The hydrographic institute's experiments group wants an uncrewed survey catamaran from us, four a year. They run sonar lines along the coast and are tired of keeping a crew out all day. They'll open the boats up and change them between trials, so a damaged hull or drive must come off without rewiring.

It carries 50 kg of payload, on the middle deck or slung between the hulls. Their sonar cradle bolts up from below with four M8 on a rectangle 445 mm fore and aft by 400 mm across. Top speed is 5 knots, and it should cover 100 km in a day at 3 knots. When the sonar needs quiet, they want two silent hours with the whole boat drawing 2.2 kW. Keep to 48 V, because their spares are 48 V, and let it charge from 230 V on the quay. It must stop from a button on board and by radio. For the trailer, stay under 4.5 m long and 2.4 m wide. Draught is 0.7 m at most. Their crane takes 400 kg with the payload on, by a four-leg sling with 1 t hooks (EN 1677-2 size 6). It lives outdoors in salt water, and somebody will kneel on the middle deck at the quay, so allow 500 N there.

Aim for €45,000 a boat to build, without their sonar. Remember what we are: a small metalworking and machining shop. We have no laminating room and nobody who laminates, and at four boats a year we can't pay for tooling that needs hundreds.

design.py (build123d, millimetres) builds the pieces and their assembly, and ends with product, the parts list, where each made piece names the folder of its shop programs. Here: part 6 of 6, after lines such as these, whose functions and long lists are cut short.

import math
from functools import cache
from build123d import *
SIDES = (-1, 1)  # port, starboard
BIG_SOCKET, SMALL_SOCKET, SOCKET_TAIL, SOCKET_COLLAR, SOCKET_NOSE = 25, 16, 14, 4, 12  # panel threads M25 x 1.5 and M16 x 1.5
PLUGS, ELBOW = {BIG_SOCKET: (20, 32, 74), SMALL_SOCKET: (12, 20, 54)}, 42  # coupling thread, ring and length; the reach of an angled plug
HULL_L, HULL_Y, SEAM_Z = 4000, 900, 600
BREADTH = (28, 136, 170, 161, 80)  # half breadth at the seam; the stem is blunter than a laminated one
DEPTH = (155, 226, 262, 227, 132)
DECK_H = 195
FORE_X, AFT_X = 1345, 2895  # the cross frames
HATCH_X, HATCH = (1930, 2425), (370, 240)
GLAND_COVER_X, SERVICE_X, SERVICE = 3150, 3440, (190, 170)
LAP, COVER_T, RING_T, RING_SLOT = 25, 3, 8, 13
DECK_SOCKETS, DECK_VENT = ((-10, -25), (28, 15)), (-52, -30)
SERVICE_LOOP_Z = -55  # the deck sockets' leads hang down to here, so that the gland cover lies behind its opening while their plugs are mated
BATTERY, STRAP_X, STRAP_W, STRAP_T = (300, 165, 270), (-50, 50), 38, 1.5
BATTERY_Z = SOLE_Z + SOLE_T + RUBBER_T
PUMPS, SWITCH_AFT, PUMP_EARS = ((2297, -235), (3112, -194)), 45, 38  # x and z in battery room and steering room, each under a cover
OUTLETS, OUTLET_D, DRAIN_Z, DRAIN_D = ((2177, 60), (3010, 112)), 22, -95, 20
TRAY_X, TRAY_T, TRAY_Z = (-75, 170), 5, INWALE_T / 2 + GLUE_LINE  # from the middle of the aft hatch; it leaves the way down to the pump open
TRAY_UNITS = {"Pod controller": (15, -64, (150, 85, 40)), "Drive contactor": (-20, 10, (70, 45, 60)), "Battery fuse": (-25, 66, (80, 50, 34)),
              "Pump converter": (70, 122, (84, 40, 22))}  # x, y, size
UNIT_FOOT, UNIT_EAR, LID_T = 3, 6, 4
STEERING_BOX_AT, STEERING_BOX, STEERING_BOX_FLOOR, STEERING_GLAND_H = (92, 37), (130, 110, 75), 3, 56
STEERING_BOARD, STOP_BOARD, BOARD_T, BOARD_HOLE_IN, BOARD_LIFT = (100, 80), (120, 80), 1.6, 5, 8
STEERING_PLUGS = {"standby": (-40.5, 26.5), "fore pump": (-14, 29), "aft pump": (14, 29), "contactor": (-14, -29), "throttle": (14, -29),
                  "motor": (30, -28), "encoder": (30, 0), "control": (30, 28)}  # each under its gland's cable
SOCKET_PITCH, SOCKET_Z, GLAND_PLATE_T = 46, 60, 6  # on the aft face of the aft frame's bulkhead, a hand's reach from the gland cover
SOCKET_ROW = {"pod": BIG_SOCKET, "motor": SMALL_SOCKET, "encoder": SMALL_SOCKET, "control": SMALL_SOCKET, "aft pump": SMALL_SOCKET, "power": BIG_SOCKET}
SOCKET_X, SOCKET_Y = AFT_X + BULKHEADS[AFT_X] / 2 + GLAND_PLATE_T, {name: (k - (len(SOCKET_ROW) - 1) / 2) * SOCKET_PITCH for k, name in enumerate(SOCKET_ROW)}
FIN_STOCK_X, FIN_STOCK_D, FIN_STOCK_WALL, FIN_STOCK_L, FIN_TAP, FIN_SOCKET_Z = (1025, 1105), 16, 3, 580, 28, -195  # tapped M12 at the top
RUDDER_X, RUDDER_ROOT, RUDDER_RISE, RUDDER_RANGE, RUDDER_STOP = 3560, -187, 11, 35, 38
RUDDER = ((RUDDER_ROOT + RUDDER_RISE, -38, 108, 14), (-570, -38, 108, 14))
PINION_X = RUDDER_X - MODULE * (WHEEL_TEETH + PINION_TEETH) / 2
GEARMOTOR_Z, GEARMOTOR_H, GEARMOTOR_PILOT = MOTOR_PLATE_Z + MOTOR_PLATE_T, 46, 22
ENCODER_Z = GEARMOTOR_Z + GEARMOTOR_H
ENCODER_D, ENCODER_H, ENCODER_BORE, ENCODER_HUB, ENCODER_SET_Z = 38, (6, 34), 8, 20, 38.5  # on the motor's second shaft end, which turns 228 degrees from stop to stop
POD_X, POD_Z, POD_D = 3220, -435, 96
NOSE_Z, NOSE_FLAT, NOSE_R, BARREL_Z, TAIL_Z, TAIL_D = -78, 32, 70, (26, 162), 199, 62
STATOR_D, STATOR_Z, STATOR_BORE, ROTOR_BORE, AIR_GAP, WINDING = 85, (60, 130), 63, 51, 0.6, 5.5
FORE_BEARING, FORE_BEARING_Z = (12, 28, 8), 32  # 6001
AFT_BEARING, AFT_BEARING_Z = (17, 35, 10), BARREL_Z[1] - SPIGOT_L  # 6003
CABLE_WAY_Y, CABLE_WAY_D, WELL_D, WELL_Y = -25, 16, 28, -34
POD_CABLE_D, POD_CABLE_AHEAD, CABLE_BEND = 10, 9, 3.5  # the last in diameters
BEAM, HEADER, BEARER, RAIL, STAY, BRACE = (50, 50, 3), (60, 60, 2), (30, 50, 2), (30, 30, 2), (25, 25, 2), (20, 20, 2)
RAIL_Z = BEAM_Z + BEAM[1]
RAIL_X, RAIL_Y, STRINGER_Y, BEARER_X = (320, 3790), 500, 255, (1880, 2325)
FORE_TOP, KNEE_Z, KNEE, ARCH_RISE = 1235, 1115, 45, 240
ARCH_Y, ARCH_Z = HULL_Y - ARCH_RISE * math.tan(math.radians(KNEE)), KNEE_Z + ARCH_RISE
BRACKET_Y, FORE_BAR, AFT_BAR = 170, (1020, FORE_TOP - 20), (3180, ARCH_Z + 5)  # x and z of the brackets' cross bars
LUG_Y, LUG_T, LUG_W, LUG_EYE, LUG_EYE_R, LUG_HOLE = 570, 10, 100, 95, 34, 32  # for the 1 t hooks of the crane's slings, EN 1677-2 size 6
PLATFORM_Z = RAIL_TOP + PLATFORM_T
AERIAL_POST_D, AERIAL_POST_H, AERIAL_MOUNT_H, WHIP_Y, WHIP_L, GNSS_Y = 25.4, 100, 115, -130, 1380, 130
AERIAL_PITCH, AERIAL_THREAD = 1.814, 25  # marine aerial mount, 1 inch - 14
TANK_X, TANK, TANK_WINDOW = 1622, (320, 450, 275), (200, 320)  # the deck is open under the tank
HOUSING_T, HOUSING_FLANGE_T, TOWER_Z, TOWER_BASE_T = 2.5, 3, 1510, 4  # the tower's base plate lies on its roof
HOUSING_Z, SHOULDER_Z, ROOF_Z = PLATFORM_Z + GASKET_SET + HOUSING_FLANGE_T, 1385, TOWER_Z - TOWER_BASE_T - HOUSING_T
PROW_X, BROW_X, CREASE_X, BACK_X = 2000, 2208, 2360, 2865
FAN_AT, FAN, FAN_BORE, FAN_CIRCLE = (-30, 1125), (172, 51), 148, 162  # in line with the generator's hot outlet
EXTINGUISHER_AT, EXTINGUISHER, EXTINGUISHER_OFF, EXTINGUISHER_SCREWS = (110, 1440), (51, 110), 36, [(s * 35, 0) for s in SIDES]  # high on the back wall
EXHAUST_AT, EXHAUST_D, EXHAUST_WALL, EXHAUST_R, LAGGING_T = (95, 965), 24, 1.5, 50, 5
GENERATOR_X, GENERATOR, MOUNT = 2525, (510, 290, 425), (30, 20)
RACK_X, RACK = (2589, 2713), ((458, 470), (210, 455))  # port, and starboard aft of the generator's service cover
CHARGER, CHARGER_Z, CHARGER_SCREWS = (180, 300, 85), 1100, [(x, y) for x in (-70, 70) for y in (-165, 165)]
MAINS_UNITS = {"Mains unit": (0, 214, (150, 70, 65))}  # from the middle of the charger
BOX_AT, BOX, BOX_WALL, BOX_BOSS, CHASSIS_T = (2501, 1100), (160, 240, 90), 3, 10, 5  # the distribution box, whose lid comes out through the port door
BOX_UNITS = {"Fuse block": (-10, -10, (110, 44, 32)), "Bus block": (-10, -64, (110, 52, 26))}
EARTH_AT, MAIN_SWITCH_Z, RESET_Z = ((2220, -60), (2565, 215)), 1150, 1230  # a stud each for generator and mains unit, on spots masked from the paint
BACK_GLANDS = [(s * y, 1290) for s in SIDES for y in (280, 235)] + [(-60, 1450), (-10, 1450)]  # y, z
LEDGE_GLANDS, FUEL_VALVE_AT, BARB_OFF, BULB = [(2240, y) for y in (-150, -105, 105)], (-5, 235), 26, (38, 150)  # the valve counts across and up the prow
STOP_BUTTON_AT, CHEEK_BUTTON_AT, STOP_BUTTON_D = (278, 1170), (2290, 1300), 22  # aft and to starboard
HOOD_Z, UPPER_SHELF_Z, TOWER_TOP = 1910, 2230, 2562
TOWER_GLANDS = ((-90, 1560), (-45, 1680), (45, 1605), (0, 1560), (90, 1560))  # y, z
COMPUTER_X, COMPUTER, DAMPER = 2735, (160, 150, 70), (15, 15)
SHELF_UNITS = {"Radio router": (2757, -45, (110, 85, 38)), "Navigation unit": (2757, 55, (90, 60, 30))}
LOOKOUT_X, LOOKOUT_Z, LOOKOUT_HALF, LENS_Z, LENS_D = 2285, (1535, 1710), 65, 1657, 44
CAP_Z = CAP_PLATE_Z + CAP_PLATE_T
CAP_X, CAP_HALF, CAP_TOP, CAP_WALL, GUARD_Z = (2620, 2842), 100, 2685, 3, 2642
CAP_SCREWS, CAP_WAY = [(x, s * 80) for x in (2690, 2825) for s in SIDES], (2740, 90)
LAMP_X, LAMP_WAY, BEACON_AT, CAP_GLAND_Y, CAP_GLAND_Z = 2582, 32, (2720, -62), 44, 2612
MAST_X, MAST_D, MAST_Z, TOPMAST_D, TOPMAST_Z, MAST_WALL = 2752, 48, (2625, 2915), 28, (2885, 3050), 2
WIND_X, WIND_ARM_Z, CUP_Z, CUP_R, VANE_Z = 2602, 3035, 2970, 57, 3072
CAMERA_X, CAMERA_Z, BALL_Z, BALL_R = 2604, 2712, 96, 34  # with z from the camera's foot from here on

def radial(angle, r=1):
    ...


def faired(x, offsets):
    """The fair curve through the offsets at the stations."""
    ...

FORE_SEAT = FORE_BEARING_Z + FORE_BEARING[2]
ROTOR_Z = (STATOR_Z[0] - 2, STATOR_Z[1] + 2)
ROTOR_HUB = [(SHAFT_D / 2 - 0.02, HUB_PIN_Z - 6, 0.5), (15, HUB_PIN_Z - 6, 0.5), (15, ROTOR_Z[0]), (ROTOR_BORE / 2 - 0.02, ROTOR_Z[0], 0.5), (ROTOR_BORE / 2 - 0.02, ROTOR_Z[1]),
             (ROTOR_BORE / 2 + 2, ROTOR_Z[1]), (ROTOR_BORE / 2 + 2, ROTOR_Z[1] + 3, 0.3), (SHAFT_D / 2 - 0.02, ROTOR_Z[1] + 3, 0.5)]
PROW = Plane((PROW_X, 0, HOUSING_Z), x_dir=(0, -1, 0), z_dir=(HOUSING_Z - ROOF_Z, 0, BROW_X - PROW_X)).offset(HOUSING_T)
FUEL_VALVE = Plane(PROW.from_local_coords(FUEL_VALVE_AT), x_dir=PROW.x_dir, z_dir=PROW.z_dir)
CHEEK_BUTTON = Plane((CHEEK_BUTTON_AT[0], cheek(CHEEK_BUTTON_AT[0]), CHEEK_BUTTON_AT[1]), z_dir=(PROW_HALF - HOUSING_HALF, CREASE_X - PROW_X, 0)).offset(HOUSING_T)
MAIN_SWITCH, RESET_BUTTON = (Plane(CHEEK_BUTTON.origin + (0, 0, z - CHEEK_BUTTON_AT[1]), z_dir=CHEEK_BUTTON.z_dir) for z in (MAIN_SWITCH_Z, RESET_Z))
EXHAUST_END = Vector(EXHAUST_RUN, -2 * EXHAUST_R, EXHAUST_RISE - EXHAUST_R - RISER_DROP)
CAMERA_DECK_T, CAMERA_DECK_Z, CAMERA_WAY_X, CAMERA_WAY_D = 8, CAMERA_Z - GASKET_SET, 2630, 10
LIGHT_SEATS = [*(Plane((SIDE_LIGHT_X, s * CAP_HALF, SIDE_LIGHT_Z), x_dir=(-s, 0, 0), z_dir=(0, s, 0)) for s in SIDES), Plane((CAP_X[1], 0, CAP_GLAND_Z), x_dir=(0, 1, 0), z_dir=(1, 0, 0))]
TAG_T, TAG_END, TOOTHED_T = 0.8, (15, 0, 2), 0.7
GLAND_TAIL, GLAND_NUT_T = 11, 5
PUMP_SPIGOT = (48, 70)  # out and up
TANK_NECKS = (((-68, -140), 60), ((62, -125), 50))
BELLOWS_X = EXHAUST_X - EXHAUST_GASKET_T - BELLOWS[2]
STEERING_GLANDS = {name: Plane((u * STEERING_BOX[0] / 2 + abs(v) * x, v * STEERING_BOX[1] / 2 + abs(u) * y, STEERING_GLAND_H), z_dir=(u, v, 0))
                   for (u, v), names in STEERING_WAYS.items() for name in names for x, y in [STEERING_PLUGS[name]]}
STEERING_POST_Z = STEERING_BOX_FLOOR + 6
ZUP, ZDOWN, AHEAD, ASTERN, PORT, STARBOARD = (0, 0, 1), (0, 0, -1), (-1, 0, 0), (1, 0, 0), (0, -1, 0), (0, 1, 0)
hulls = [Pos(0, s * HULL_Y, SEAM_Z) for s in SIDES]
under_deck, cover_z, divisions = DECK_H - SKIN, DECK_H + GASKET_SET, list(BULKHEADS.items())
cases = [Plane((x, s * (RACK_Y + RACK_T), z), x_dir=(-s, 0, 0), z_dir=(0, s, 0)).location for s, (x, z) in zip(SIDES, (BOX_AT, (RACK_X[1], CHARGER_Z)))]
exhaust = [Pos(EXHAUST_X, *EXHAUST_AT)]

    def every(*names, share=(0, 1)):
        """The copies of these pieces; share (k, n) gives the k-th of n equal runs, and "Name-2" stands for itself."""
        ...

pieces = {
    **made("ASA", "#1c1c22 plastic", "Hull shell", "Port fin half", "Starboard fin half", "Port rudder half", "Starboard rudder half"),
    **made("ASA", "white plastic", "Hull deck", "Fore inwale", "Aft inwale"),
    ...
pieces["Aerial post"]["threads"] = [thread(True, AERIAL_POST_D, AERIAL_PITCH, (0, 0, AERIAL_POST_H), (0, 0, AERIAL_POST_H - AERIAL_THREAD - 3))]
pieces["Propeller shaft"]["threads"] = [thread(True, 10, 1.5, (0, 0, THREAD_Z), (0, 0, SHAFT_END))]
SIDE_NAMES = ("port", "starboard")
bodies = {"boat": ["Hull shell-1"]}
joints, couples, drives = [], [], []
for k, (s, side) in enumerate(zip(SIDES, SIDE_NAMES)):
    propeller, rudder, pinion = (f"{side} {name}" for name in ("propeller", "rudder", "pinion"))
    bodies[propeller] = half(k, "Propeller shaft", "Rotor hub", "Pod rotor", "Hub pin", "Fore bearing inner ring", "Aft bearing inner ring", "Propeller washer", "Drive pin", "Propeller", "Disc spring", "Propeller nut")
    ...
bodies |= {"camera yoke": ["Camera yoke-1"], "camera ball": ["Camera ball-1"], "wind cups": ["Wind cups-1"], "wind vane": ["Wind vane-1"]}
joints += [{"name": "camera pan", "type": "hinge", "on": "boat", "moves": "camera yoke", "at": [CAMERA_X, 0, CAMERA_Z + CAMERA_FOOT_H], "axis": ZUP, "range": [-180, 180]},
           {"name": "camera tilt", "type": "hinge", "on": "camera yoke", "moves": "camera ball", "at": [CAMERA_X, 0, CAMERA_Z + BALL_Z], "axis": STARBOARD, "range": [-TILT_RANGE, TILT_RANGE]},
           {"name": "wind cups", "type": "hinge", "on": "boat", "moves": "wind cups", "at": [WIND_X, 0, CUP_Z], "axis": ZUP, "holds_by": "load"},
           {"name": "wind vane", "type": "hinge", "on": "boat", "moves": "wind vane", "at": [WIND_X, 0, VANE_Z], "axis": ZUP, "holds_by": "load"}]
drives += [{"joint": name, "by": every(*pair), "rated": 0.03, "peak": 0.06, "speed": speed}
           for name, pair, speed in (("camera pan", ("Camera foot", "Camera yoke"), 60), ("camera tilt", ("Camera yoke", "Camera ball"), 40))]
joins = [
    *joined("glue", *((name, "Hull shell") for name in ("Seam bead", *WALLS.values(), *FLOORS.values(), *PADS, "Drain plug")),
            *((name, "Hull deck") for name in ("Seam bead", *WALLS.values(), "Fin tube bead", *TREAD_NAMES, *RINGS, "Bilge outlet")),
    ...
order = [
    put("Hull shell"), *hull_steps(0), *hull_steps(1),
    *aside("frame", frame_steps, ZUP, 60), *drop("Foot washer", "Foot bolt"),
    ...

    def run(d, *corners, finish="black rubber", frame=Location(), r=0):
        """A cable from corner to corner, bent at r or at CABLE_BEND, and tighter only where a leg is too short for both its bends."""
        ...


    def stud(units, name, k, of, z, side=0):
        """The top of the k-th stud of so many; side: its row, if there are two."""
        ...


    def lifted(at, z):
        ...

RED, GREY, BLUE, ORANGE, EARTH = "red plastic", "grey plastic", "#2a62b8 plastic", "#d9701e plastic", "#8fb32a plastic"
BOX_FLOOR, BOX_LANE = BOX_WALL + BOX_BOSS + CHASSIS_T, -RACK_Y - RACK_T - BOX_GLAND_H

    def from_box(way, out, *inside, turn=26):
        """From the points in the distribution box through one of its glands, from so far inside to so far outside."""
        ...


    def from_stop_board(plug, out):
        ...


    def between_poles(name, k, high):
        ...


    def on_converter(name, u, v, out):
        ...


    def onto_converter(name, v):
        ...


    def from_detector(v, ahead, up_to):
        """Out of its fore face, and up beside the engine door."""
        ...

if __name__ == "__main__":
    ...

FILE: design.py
    def hull_cables(k):
        s, hull = SIDES[k], hulls[k]
        tray, world = Vector(HATCH_X[1], 0, TRAY_Z + TRAY_T), lambda *points: [(hull * Pos(Vector(p))).position for p in points]
        (minus_stud, fuse_in), (precharge, fuse_out) = ([tray + stud(TRAY_UNITS, "Battery fuse", n, 2, 0, side) for side in SIDES] for n in (0, 1))
        contactor = [tray + stud(TRAY_UNITS, "Drive contactor", n, 2, 0) for n in (0, 1)]
        plus, minus = (Vector(HATCH_X[0] + BATTERY[0] / 2 - 25, side * 45, BATTERY_Z + BATTERY[2] + 14) for side in (1, -1))
        along_socket = lambda name, *xs: [(SOCKET_X + x, SOCKET_Y[name], SOCKET_Z) for x in xs]
        from_socket = lambda name: along_socket(name, -SOCKET_TAIL, -80)
        to_plug = lambda name, out=40: along_socket(name, *(SOCKET_COLLAR + PLUGS[SOCKET_ROW[name]][2] + x for x in (out, 0)))
        from_deck = lambda n, down_to: [(GLAND_COVER_X + DECK_SOCKETS[n][0], DECK_SOCKETS[n][1], z) for z in (cover_z + COVER_T - SOCKET_TAIL, down_to)]
        stem, way_z, motor_z, encoder_z = POD_X - POD_CABLE_AHEAD, POD_Z + CABLE_WAY_Y, GEARMOTOR_Z + 31, ENCODER_Z + sum(ENCODER_H) / 2
        inside = lambda *corners, **words: run(*corners, frame=hull, **words)

        def off_face(name, way, out, at=(0, 0, 20)):
            """From so far out onto a side of a unit on the tray."""
            x, y, (length, w, _) = TRAY_UNITS[name]
            face = tray + (x + way[0] * (length / 2 - 2 * UNIT_EAR), y + way[1] * w / 2) + at
            return [face + Vector(way) * out, face]

        def board(plug, out):
            """From so far outside its gland to a plug of the steering board."""
            box, at = tray + STEERING_BOX_AT, Vector(STEERING_PLUGS[plug])
            return [box + STEERING_GLANDS[plug].from_local_coords((0, 0, out)), *(box + lifted(at, z) for z in (STEERING_GLAND_H, STEERING_POST_Z + BOARD_T))]

        def up_the_arch(deck_socket, clear, back_gland):
            """From inside the housing, along the aft frame and down to a plug on the deck."""
            y, z = back_gland
            x, (u, v), plug_z = AFT_X + BEAM[0] / 2 + clear, deck_socket, cover_z + COVER_T + SOCKET_COLLAR + PLUGS[BIG_SOCKET][2]
            return [(x + 45, y, z), (x + 45, s * 390, ARCH_Z), (x, s * 500, ARCH_Z), (x, s * ARCH_Y, ARCH_Z), (x, s * HULL_Y, KNEE_Z), (x, s * HULL_Y, 985),
                    *world((3030 + clear, v, plug_z), (GLAND_COVER_X + u - ELBOW, v, plug_z))]

        (power_y, gland_z), (control_y, _) = BACK_GLANDS[2 * k:2 * k + 2]
        power, control = ([(2780, power_y, gland_z)], [(2760, control_y, gland_z)]) if s < 0 else (
            [(2836, -195, 1230), (2836, -195, 1410), (2780, -110, 1410), (2780, 200, 1410), (2790, power_y, gland_z)], [(2700, BOX_LANE, 1375), (2805, control_y, 1375), (2805, control_y, gland_z)])  # over the generator
        fore_switch, aft_switch = (Vector(x + SWITCH_AFT, 6, z + 45) for x, z in PUMPS)
        return [
            run(11, *from_box(SIDE_NAMES[k] + " power", (100, 255)[k], *between_poles("Bus block", k + 1, 81), turn=18), *power, *up_the_arch(DECK_SOCKETS[1], 6.5, BACK_GLANDS[2 * k])),
            inside(11, *from_deck(1, 95), (3140, 50, SERVICE_LOOP_Z), (3085, 125, SERVICE_LOOP_Z), (3085, 135, SOCKET_Z), (3030, 135, SOCKET_Z), *to_plug("power", 14)),
            inside(11, *from_socket("power"), (2700, 148, 56), (2390, 148, 56), *off_face("Battery fuse", STARBOARD, 0, (-10, 0, 15))[1:]),
            run(8, *from_stop_board(SIDE_NAMES[k], 66), *control, *up_the_arch(DECK_SOCKETS[0], 17, BACK_GLANDS[2 * k + 1]), finish=GREY),
            inside(8, *from_deck(0, 130), (3140, -10, SERVICE_LOOP_Z), (3075, -20, SERVICE_LOOP_Z), (3075, 0, SOCKET_Z), *to_plug("control"), finish=GREY),
            inside(8, *from_socket("control"), *board("control", 60), finish=GREY),
            inside(5, *off_face("Battery fuse", STARBOARD, 20, (16, 0, 14))[::-1], off_face("Pump converter", AHEAD, 0, (0, -11, 14))[1]),
            inside(4, lifted(board("standby", 42)[0], tray.Z + TRAY_UNITS["Pump converter"][2][2]), *board("standby", 42)),
            inside(7, plus, lifted(plus, 160), (2160, 98, 150), lifted(fuse_in, 130), fuse_in, finish=RED),
            inside(7, fuse_out, lifted(fuse_out, 112), lifted(contactor[1], 112), contactor[1], finish=RED),
            inside(7, contactor[0], lifted(contactor[0], 106), (2342, -34, 106), *off_face("Pod controller", AHEAD, 35, (0, 30, 20)), finish=RED),
            inside(7, minus, lifted(minus, 160), (2322, -80, 150), *off_face("Pod controller", AHEAD, 55, (0, -16, 20))),
            inside(6, minus + (10, 0, -6), (2200, -20, 114), lifted(minus_stud, 122), minus_stud),
            inside(4, precharge, lifted(precharge, 86), *((HATCH_X[1] + 15, -26, z) for z in (86, tray.Z + TRAY_UNITS["Pod controller"][2][2])), finish=RED),
            inside(POD_CABLE_D, *off_face("Pod controller", ASTERN, 110, (0, -26, 20))[::-1], *from_socket("pod")[::-1], finish=ORANGE),
            inside(POD_CABLE_D, *to_plug("pod")[::-1], (stem - 70, -75, 158), (stem, 0, 158), (stem, 0, way_z), (POD_X + FORE_SEAT, 0, way_z), (POD_X + STATOR_Z[0] - WINDING, 0, way_z - 6.5), finish=ORANGE),
            inside(6, (PINION_X - 156, -16, motor_z), (POD_X + 70, -16, motor_z), (POD_X + 10, -55, 75), *to_plug("motor")), inside(6, *from_socket("motor"), *board("motor", 60)),
            inside(4.5, (PINION_X - ENCODER_D / 2 - 14, 0, encoder_z), (POD_X + 90, 0, encoder_z), (POD_X + 10, -36, 100), (3100, -30, 65), *to_plug("encoder"), finish=GREY),
            inside(4.5, *from_socket("encoder"), *board("encoder", 60), finish=GREY),
            inside(4, *off_face("Pod controller", ASTERN, 36, (0, 2, 20))[::-1], *board("throttle", 44), finish=GREY),
            inside(4, *off_face("Drive contactor", PORT, 45, (13, 0, 45))[::-1], *board("contactor", 42)),
            inside(5, fore_switch, lifted(fore_switch, -110), (2325, 110, -40), (2325, 140, 74), *board("fore pump", 58)),
            inside(5, aft_switch, lifted(aft_switch, -30), (3030, 40, 45), *to_plug("aft pump", 25)), inside(5, *from_socket("aft pump"), (2650, 126, 80), *board("aft pump", 42)),
            *(inside(4, *((x + aft, -6, z + up) for aft, up in ((SWITCH_AFT, 45), (SWITCH_AFT, 118), (0, 118), (0, 95)))) for x, z in PUMPS),
            *(inside(22, *((x - PUMP_SPIGOT[0], 0, z + PUMP_SPIGOT[1] + up) for up in (0, 70)), (*outlet, 90), (*outlet, DECK_H - 30), r=150, finish="white plastic") for (x, z), outlet in zip(PUMPS, OUTLETS)),
        ]

    def switch_lead(way, level, lift, reach, name):
        """From a plus stud in the box, along the deck ahead of the generator, to the main switch."""
        pole, lane = stud(BOX_UNITS, name, 0, 4, BOX_FLOOR, -1), 3115 - level
        return run(6, *from_box(way, BOX_AT[1] - BOX[1] / 2 - level, pole, lifted(pole, 72), turn=GLAND_TAIL), (2430, -260, level), (2330, -260, level), (lane, -140, level), (lane, 140, level),
                   (2320, 200, level), *(MAIN_SWITCH.from_local_coords((0, 0, -z)) + (0, 0, lift) for z in (reach, 48)), finish=RED)

    def box_cables():
        minus, (button_y, button_z) = [stud(BOX_UNITS, name, 3, 4, BOX_FLOOR, 1) for name in BOX_UNITS], STOP_BUTTON_AT
        return [
            switch_lead("to switch", 927, 10, 88, "Bus block"), switch_lead("from switch", 915, -10, 72, "Fuse block"),
            run(4, minus[0], *(lifted(at, 72) for at in minus), minus[1], frame=cases[0]),
            run(7, *from_box("24 V in", 86, *between_poles("Fuse block", 1, 74)), (2335, -262, 1270), (2590, -262, 1262), *onto_converter("Converter 24 V", -16)),
            run(7, *from_box("12 V in", 101, *between_poles("Fuse block", 2, 80)), (2320, -265, 1330), (2600, -265, 1330), *onto_converter("Converter 12 V", 14)),
            run(8, *from_stop_board("supply", 66), (2545, -183, 1286), *onto_converter("Converter 24 V", 18)),
            run(6, *(on_converter("Converter 12 V", -18, up, 17) for up in (28, 74)), (2660, -180, 1400), (2560, -68, 1480), (2495, -68, 1800), *to_computer(2495, -68, 1945)),
            run(10, *from_box("charger", 255, *between_poles("Bus block", 3, 78), turn=GLAND_TAIL - 2), *((BACK_X - 24, y, z) for y, z in ((-190, 902), (232, 902), (232, 1035))),
                (RACK_X[1] + CHARGER[0] / 2, 232, 1035)),
            run(6, *from_stop_board("generator", 90), (2240, -175, 1180), (socket - 45, -60, 1140), (socket, -60, 1140)),
            run(6, *from_stop_board("fuel valve", 90), (2225, -170, 1148), *(FUEL_VALVE.from_local_coords((0, 42, z)) for z in (-85, -42))),
            run(6, *from_stop_board("guard", 140), (2430, 120, 1372), *from_detector(20, 46, 1372)[::-1]),
            run(6, *from_detector(8, 60, 1385), (2400, 60, 1385), (2520, FAN_AT[0], 1356), (BACK_X - 29, FAN_AT[0], 1356), (BACK_X - 29, FAN_AT[0], FAN_AT[1] + FAN[0] / 2)),
            run(4, *from_detector(-4, 74, 1410), *((BACK_X - HOUSING_T - EXTINGUISHER_OFF - EXTINGUISHER[0] / 2 - ahead, *EXTINGUISHER_AT) for ahead in (120, 0))),
            run(6, *from_stop_board("aft button", 55), (2355, -250, 1170), (2355, -250, 1345), (2420, -120, 1392), *((BACK_X - 33, y, z) for y, z in ((210, 1392), (210, button_z), (button_y - 10.5, button_z)))),
            run(7, *from_stop_board("side button", 60), (2345, -185, 1135), (2345, -185, CHEEK_BUTTON_AT[1]), *(CHEEK_BUTTON.from_local_coords((0, 0, z)) for z in (-75, -47))),
            run(4, *(seat.from_local_coords((0, 0, -35)) + (0, 0, side * 10.5) for side, seat in zip(SIDES, (CHEEK_BUTTON, RESET_BUTTON)))),
            run(7, *from_stop_board("radio", 180), (2520, -82, 1480), (2480, -45, 1800), (2480, -45, 2060), (2600, -68, UPPER_SHELF_Z + 20), (shelf_face("Radio router"), -68, UPPER_SHELF_Z + 20), finish=GREY, r=70),
            run(10, *from_stop_board("tower", 230), *through_back(BACK_GLANDS[4], (-160, 85)), *through_back(TOWER_GLANDS[0], (85, -85)), (2520, -55, 1800), *to_computer(2520, -55, 1968)),
        ]

    def through_back(gland, reach):
        return [(BACK_X + x, *gland) for x in reach]

    def to_computer(x, y, z):
        return [(x, y, z), (COMPUTER_X - COMPUTER[0] / 2 + 18, y, z)]

    def shelf_face(name):
        x, _, (length, _, _) = SHELF_UNITS[name]
        return x - length / 2 + 2 * UNIT_EAR

    def to_mains(x, y, up):
        """Aft onto the mains unit, above the way to the generator's service cover."""
        u, v, (length, _, _) = MAINS_UNITS["Mains unit"]
        return [(at, y, CHARGER_Z + v + up) for at in (x, RACK_X[1] + u - length / 2 + 2 * UNIT_EAR)]

    def down_the_tower(x, y, z):
        """From the opening in the tower's roof, ahead of the radio shelf."""
        return [(CAP_WAY[0] - 20, y, CAP_Z + 20), (CAP_WAY[0] - 20, y, TOWER_TOP - 60), (x, y, UPPER_SHELF_Z + 90), *to_computer(x, y, z)]

    def aerial_lead(d, y, turn, gland, name, v):
        """From an aerial's ferrule, down past its mount and up the tower to a unit on the radio shelf."""
        post_z, close, clear = AFT_BAR[1] + RAIL[1] / 2 + AERIAL_POST_H, *(radial(180 + turn, r + d / 2) + (AFT_BAR[0], y) for r in (AERIAL_POST_D / 2 + 0.2, 25))
        ferrule_z, lane = post_z + AERIAL_MOUNT_H - AERIAL_THREAD, max(-62, min(gland[0], 62))
        return run(d, lifted(close, ferrule_z), lifted(close, ferrule_z - 15), lifted(clear, post_z + 35), lifted(clear, 1380), (3050, y * 0.8 + turn, 1400), *through_back(gland, (95, -80)),
                   (2470, lane, 1820), (2470, lane, 2060), (2590, v, UPPER_SHELF_Z + 20), (shelf_face(name), v, UPPER_SHELF_Z + 20), r=60)

    def on_prow(y, up, off):
        return PROW.from_local_coords((-y, up, off))

    def down_the_prow(ledge, y, off):
        return [(*ledge, ROOF_Z - 70), (*ledge, ROOF_Z + 68), (ledge[0] - 62, ledge[1] * 0.9, ROOF_Z + 68), on_prow(y, 520, off)]

    def hank(y, turns):
        """Spare length, hung in loops on the prow."""
        return [on_prow(y + side * (38 + 4 * n), up, 22 + 13 * n + lift) for n in range(turns) for side, up, lift in ((-1, 262 + 25 * n, 0), (1, 262 + 25 * n, 3), (1, 545, 7), (-1, 545, 10))]

    COIL_X, COIL, COIL_D = 1680, (283, 335), 14
    coil = [(COIL_X + a * (COIL[0] - 15 * lap), b * (COIL[1] - 15 * lap), PLATFORM_Z + COIL_D / 2 + 2 + 14.5 * layer)
            for layer in (3, 2, 1, 0) for lap in (range(3) if layer % 2 else range(2, -1, -1)) for a, b in ((1, -1), (-1, -1), (-1, 1), (1, 1))]
    post = lambda z: [(FORE_X + a * 40, -HULL_Y + b * 40, z - 3 * n) for n, (a, b) in enumerate(((1, -1), (1, 1), (-1, 1), (-1, -1)))]
    flakes = [(x, -HULL_Y + y, SEAM_Z + DECK_H + 8 + 11 * n) for n in range(4) for x, y in ((1190 - 12 * n, 40), (980 + 30 * n, 55), (980 + 30 * n, -50), (1190 - 12 * n, -70))]
    seizing = [on_prow(y, 482 + 2.5 * (4 * lap + n), off) for lap in range(4) for n, (y, off) in enumerate(((-82, 4.5), (-82, 74), (52, 74), (52, 4.5)))]
    beam_turn = lambda y: [(FORE_X + a * 38.5, y + 2 * n, FORE_TOP - HEADER[1] / 2 + b * 38.5) for n, (a, b) in enumerate(((1, 1), (-1, 1), (-1, -1), (1, -1)))]
    socket, handle_z = GENERATOR_X - GENERATOR[0] / 2 - 4, PLATFORM_Z + TANK[2] + 45
    earths = [Vector(*at, PLATFORM_Z + TOOTHED_T) + TAG_END for at in EARTH_AT]

    # Supply rails
    #   48 V: two 50 Ah batteries, each with a 40 A fuse for its pod and another for its hull's power cable (2 x 6 mm2), which ends at the bus block
    #     every cable that leaves a hull's battery room has a plug at the aft bulkhead, and power and control have a second on the deck; neighbours are keyed differently
    #     the bus block's ideal diodes lead the charge to each battery, and the converters' load from each, but nothing from one hull to the other
    #   230 V, 2 kW: generator or shore lead, through the mains unit's changeover and RCBO, to the charger, which gives 30 A behind its own fuse
    #     the generator's frame and the mains unit's earth, with the shore lead's, are each bonded to the deck at a stud of their own
    #   48 V switched, 20 A: the bus block's fused outlet, main switch, fuse block, both converters; with the switch off the stop relays drop and both contactors open
    #   24 V, 15 A: converter to the stop board, 13.3 A with everything at its peak; a 7 A fuse for each hull's control cable (2 x 1.5 mm2), and one each for fan and stop circuit
    #   24 V standby, 3 A in each hull: battery, 5 A fuse, pump converter, steering board; it is ahead of the main switch, and diodes let it or the control cable feed pumps and logic
    #   24 V safe, 0.4 A: the stop circuit's output, fused for each hull; it feeds only coils: the contactors, the rudders' relays and the generator's
    #   12 V, 10 A: converter, up the tower to the computer, which feeds router, navigation unit, cameras, lights and wind sensor
    # Loads
    #   pod motor, 25 A, 50 A for seconds: fuse, contactor, pod controller, orange cable (3 x 2.5 mm2 and Hall cores) down the stem; the controller is on the steering board's CAN plug
    #   rudder motor, 2 A, 3.5 A peak: bridge on the steering board, behind its safe relay; the worm holds the blade, so there is no brake
    #   contactor coil: on the safe rail, with a transistor of the steering board in its return, so that the boat can charge with its pods cut off
    #   bilge pumps, 1 A: each is switched by its own float, on its own resettable fuse, with the main switch on or off; the steering board counts and reports its runs
    #   rudder encoder: its plug of the steering board; pan and tilt camera: one lead from the computer, through its gasket
    #   generator's two-wire start and fuel valve: a relay of the stop board, which the computer closes and every stop opens; its coil's return leads through the vapour detector
    #   vapour detector: it feeds the fan, and closes that return only after a 4 minute purge, while the fan turns and the vapour is under 20 % of its explosive limit
    #     the extinguisher's switch opens the return and stops the fan
    #   stop circuit: two channels, each through both buttons and the router's radio stop to a force-guided relay; the computer's heartbeat holds both
    #     a stop latches until the blue button or the radio resets it, and a welded relay refuses the reset
    # A sheathed cable is drawn as one run with all its cores; lugs, the plugs of boards and units, and the clips inside hulls, housing and tower are not drawn
    cables = [
        *hull_cables(0), *hull_cables(1), *box_cables(),
        run(9, (socket, 60, 1150), (socket - 50, 60, 1150), (socket - 40, 120, 1265), *to_mains(2420, 190, -20)),
        run(9, *((RACK_X[1], 200, CHARGER_Z + z) for z in (MAINS_UNITS["Mains unit"][1] - MAINS_UNITS["Mains unit"][2][1] / 2, CHARGER[1] / 2))),
        run(3.5, earths[0], earths[0] + (16, 0, 0), earths[0] + (16, 0, 52), (socket + 4, earths[0].Y, earths[0].Z + 52), finish=EARTH),
        run(3.5, earths[1], earths[1] + (20, 0, 0), *to_mains(earths[1].X + 20, earths[1].Y, 0), finish=EARTH),
        aerial_lead(7, WHIP_Y, 0, TOWER_GLANDS[1], "Radio router", -55), aerial_lead(6, GNSS_Y, 12, TOWER_GLANDS[2], "Navigation unit", 55), aerial_lead(6, GNSS_Y, -12, TOWER_GLANDS[4], "Radio router", -12),
        *(run(5, *to_computer(2600, y, 1976)[::-1], (2600, y, UPPER_SHELF_Z + 20), (shelf_face(name), y, UPPER_SHELF_Z + 20), finish=GREY) for y, name in zip((-30, 35), SHELF_UNITS)),
        run(5, (LOOKOUT_X + 40, 0, LENS_Z), (2490, 0, LENS_Z), *to_computer(2490, 25, 1942)),
        run(4, (*BEACON_AT, CAP_TOP), (*BEACON_AT, CAP_TOP - 45), *down_the_tower(2610, -20, 1960)),
        *(run(4, seat.origin, seat.origin - seat.z_dir * 40, *down_the_tower(2615, y, 1952)) for seat, y in zip(LIGHT_SEATS, (-36, 29, -11))),
        run(4, (LAMP_X, 0, CAP_Z), (LAMP_X, 0, UPPER_SHELF_Z), *to_computer(LAMP_X, 10, 1950)),
        run(6, (MAST_X + TOPMAST_D / 2 + 5, 0, WIND_ARM_Z + 8), (MAST_X + 40, 0, WIND_ARM_Z + 8), (MAST_X + 45, 0, 2860), (2865, 15, 2755), (2925, CAP_GLAND_Y, 2690), (2925, CAP_GLAND_Y, CAP_GLAND_Z), (CAP_X[1] - 50, CAP_GLAND_Y, CAP_GLAND_Z),
            *down_the_tower(2610, 20, 1960), finish=GREY),
        run(6, (CAMERA_WAY_X, 0, CAMERA_Z), (CAMERA_WAY_X, 0, CAP_Z + 35), *down_the_tower(2615, 0, 1968)),
        # the survey payload's lead and its blue tow cable, the shore lead (dead at sea) with its seizing, the gauge's lead, and the fuel hose before and behind the valve
        run(10, *to_computer(2505, -15, 1942)[::-1], (2505, -15, 1780), *through_back(TOWER_GLANDS[3], (-100, 120)), *through_back(BACK_GLANDS[5], (120, -160)),
            *down_the_prow(LEDGE_GLANDS[1], -60, 14), on_prow(-40, 90, 22), (COIL_X + COIL[0] + 5, -110, 955)),
        run(COIL_D, (COIL_X + COIL[0] + 5, -110, 955), *coil, r=180, finish=BLUE),
        run(10, *to_mains(2420, 200, 20)[::-1], *down_the_prow(LEDGE_GLANDS[2], 36, 14), *hank(-20, 3), on_prow(-60, 330, 62), on_prow(-35, 200, 5)),
        run(8, *seizing),
        run(6, (socket, -30, 1170), (socket - 45, -30, 1170), *down_the_prow(LEDGE_GLANDS[0], -100, 6), on_prow(-55, 130, 8), (1900, -60, 965), (TANK_X + 190, -125, 1000),
            (TANK_X + 175, -125, 1205), (TANK_X + TANK_NECKS[1][0][0] + 33, -125, 1200), r=40),
        run(12, (TANK_X - 42, -166, 1182), (TANK_X - 10, -245, 1165), (TANK_X + 190, -240, 895), (1850, 60, 895), (1925, 160, 978), (1992, 125, 950),
            *(FUEL_VALVE.from_local_coords((0, -14 - BULB[1] - reach, BARB_OFF)) for reach in (50, 0))),
        run(12, *(FUEL_VALVE.from_local_coords((0, 0, -z)) for z in (70, 110)), (socket - 40, 40, 1045), (socket, 40, 1045)),
        # the tank's lanyard to the fore top beam, and the mooring line, made fast to the port fore post
        run(6, (TANK_X, 95, handle_z + 3), *beam_turn(95), *beam_turn(103), (TANK_X - 88, 95, handle_z - 25), finish="#7fbf6a fabric"),
        run(9, *post(985), *post(972), (FORE_X - 20, -1056, 810), (FORE_X - 5, -1066, 500), (1255, -1064, 420), (1175, -1062, 500), (1185, -1052, 812), *flakes[3:]),
    ]

    def under_way(turns, helm, pan_to, tilt_to, wind, seconds):
        return {"move": {**{f"{side} propeller": 360 * n for side, n in zip(SIDE_NAMES, turns)}, **{f"{side} rudder": helm for side in SIDE_NAMES},
                         "camera pan": pan_to, "camera tilt": tilt_to, "wind cups": 360 * turns[0] / 2, "wind vane": wind}, "seconds": seconds, "steady": True}

    exhaust_mouths = [(BELLOWS_X + 3, *EXHAUST_AT), tuple(exhaust[0].position + EXHAUST_END + (0, 0, 3))]
    product = {
        "name": "X-2601 uncrewed surface vessel, a catamaran survey boat",
        "yearly": 4,
        "pieces": pieces, "bodies": bodies, "joins": joins, "joints": joints, "couples": couples, "drives": drives, "cables": cables, "order": order,
        "balances": True,
        "tools": [{"on": "Bearer-1", "at": [sum(BEARER_X) / 2, 0, RAIL_Z - BEARER[1]], "payload_kg": 50}],
        "carries": [{"on": ["Centre deck-1"], "newtons": 500}, {"on": every("Bearer"), "newtons": 500}],
        "show": [under_way((3, 3), 0, 0, -15, 0, 1.2), under_way((6, 7), -RUDDER_RANGE, 100, -25, -40, 1.5), under_way((11, 11), RUDDER_RANGE, -100, 45, 50, 2.1), under_way((14, 14), 0, 0, 0, 0, 1.2)],
        "spec": {"grams": 260000,
                 "size": [HULL_L, 2 * (HULL_Y + BREADTH[2]), None], "volts": 48, "watts": 2200, "run_hours": 2, "use": "outdoor, wet, salt water",
                 "flows": [{"of": "exhaust gas", "bar": 0.05, "bore": EXHAUST_D - 2 * EXHAUST_WALL - 1, "in": exhaust_mouths[0], "out": exhaust_mouths[1]}],
                 "loads": [  # a pod's bollard pull, a rudder hard over and a fin in the turn at five knots, and a snatch on one leg of the crane's sling
                     {"on": "Pod barrel-1", "newtons": 315, "way": AHEAD, "at": [POD_X + BARREL_Z[1], -HULL_Y, SEAM_Z + POD_Z]},
                     {"on": "Port rudder half-1", "newtons": 390, "way": STARBOARD, "at": [RUDDER_X, -HULL_Y, SEAM_Z + (RUDDER_ROOT + RUDDER[1][0]) / 2]},
                     {"on": "Port fin half-1", "newtons": 264, "way": STARBOARD, "at": [sum(FIN_STOCK_X) / 2, -HULL_Y, SEAM_Z - faired(FIN_STOCK_X[1], DEPTH) - 157]},
                     {"on": "Lifting lug-1", "newtons": 2050, "way": ZUP, "at": [FORE_X + (BEAM[0] + LUG_T) / 2, -LUG_Y, RAIL_Z + LUG_EYE + LUG_HOLE / 2]}]},
        "tolerances": {
            "Propeller shaft": {"features": [{"at": [size[0] / 2, 0, z + size[2] / 2], "size": [0, 0.012]} for size, z in ((FORE_BEARING, FORE_BEARING_Z), (AFT_BEARING, AFT_BEARING_Z))]},  # a light press, near k6
            "Rotor hub": {"features": [{"at": [0, 0, sum(ROTOR_Z) / 2], "d": 2 * ROTOR_HUB[0][0], "size": "H7"}]},
            "together": [["Rotor hub", "Propeller shaft"]]},  # the holes of deck rivets, stem and wheel are cleared with the drill at assembly, which is in no program
    }
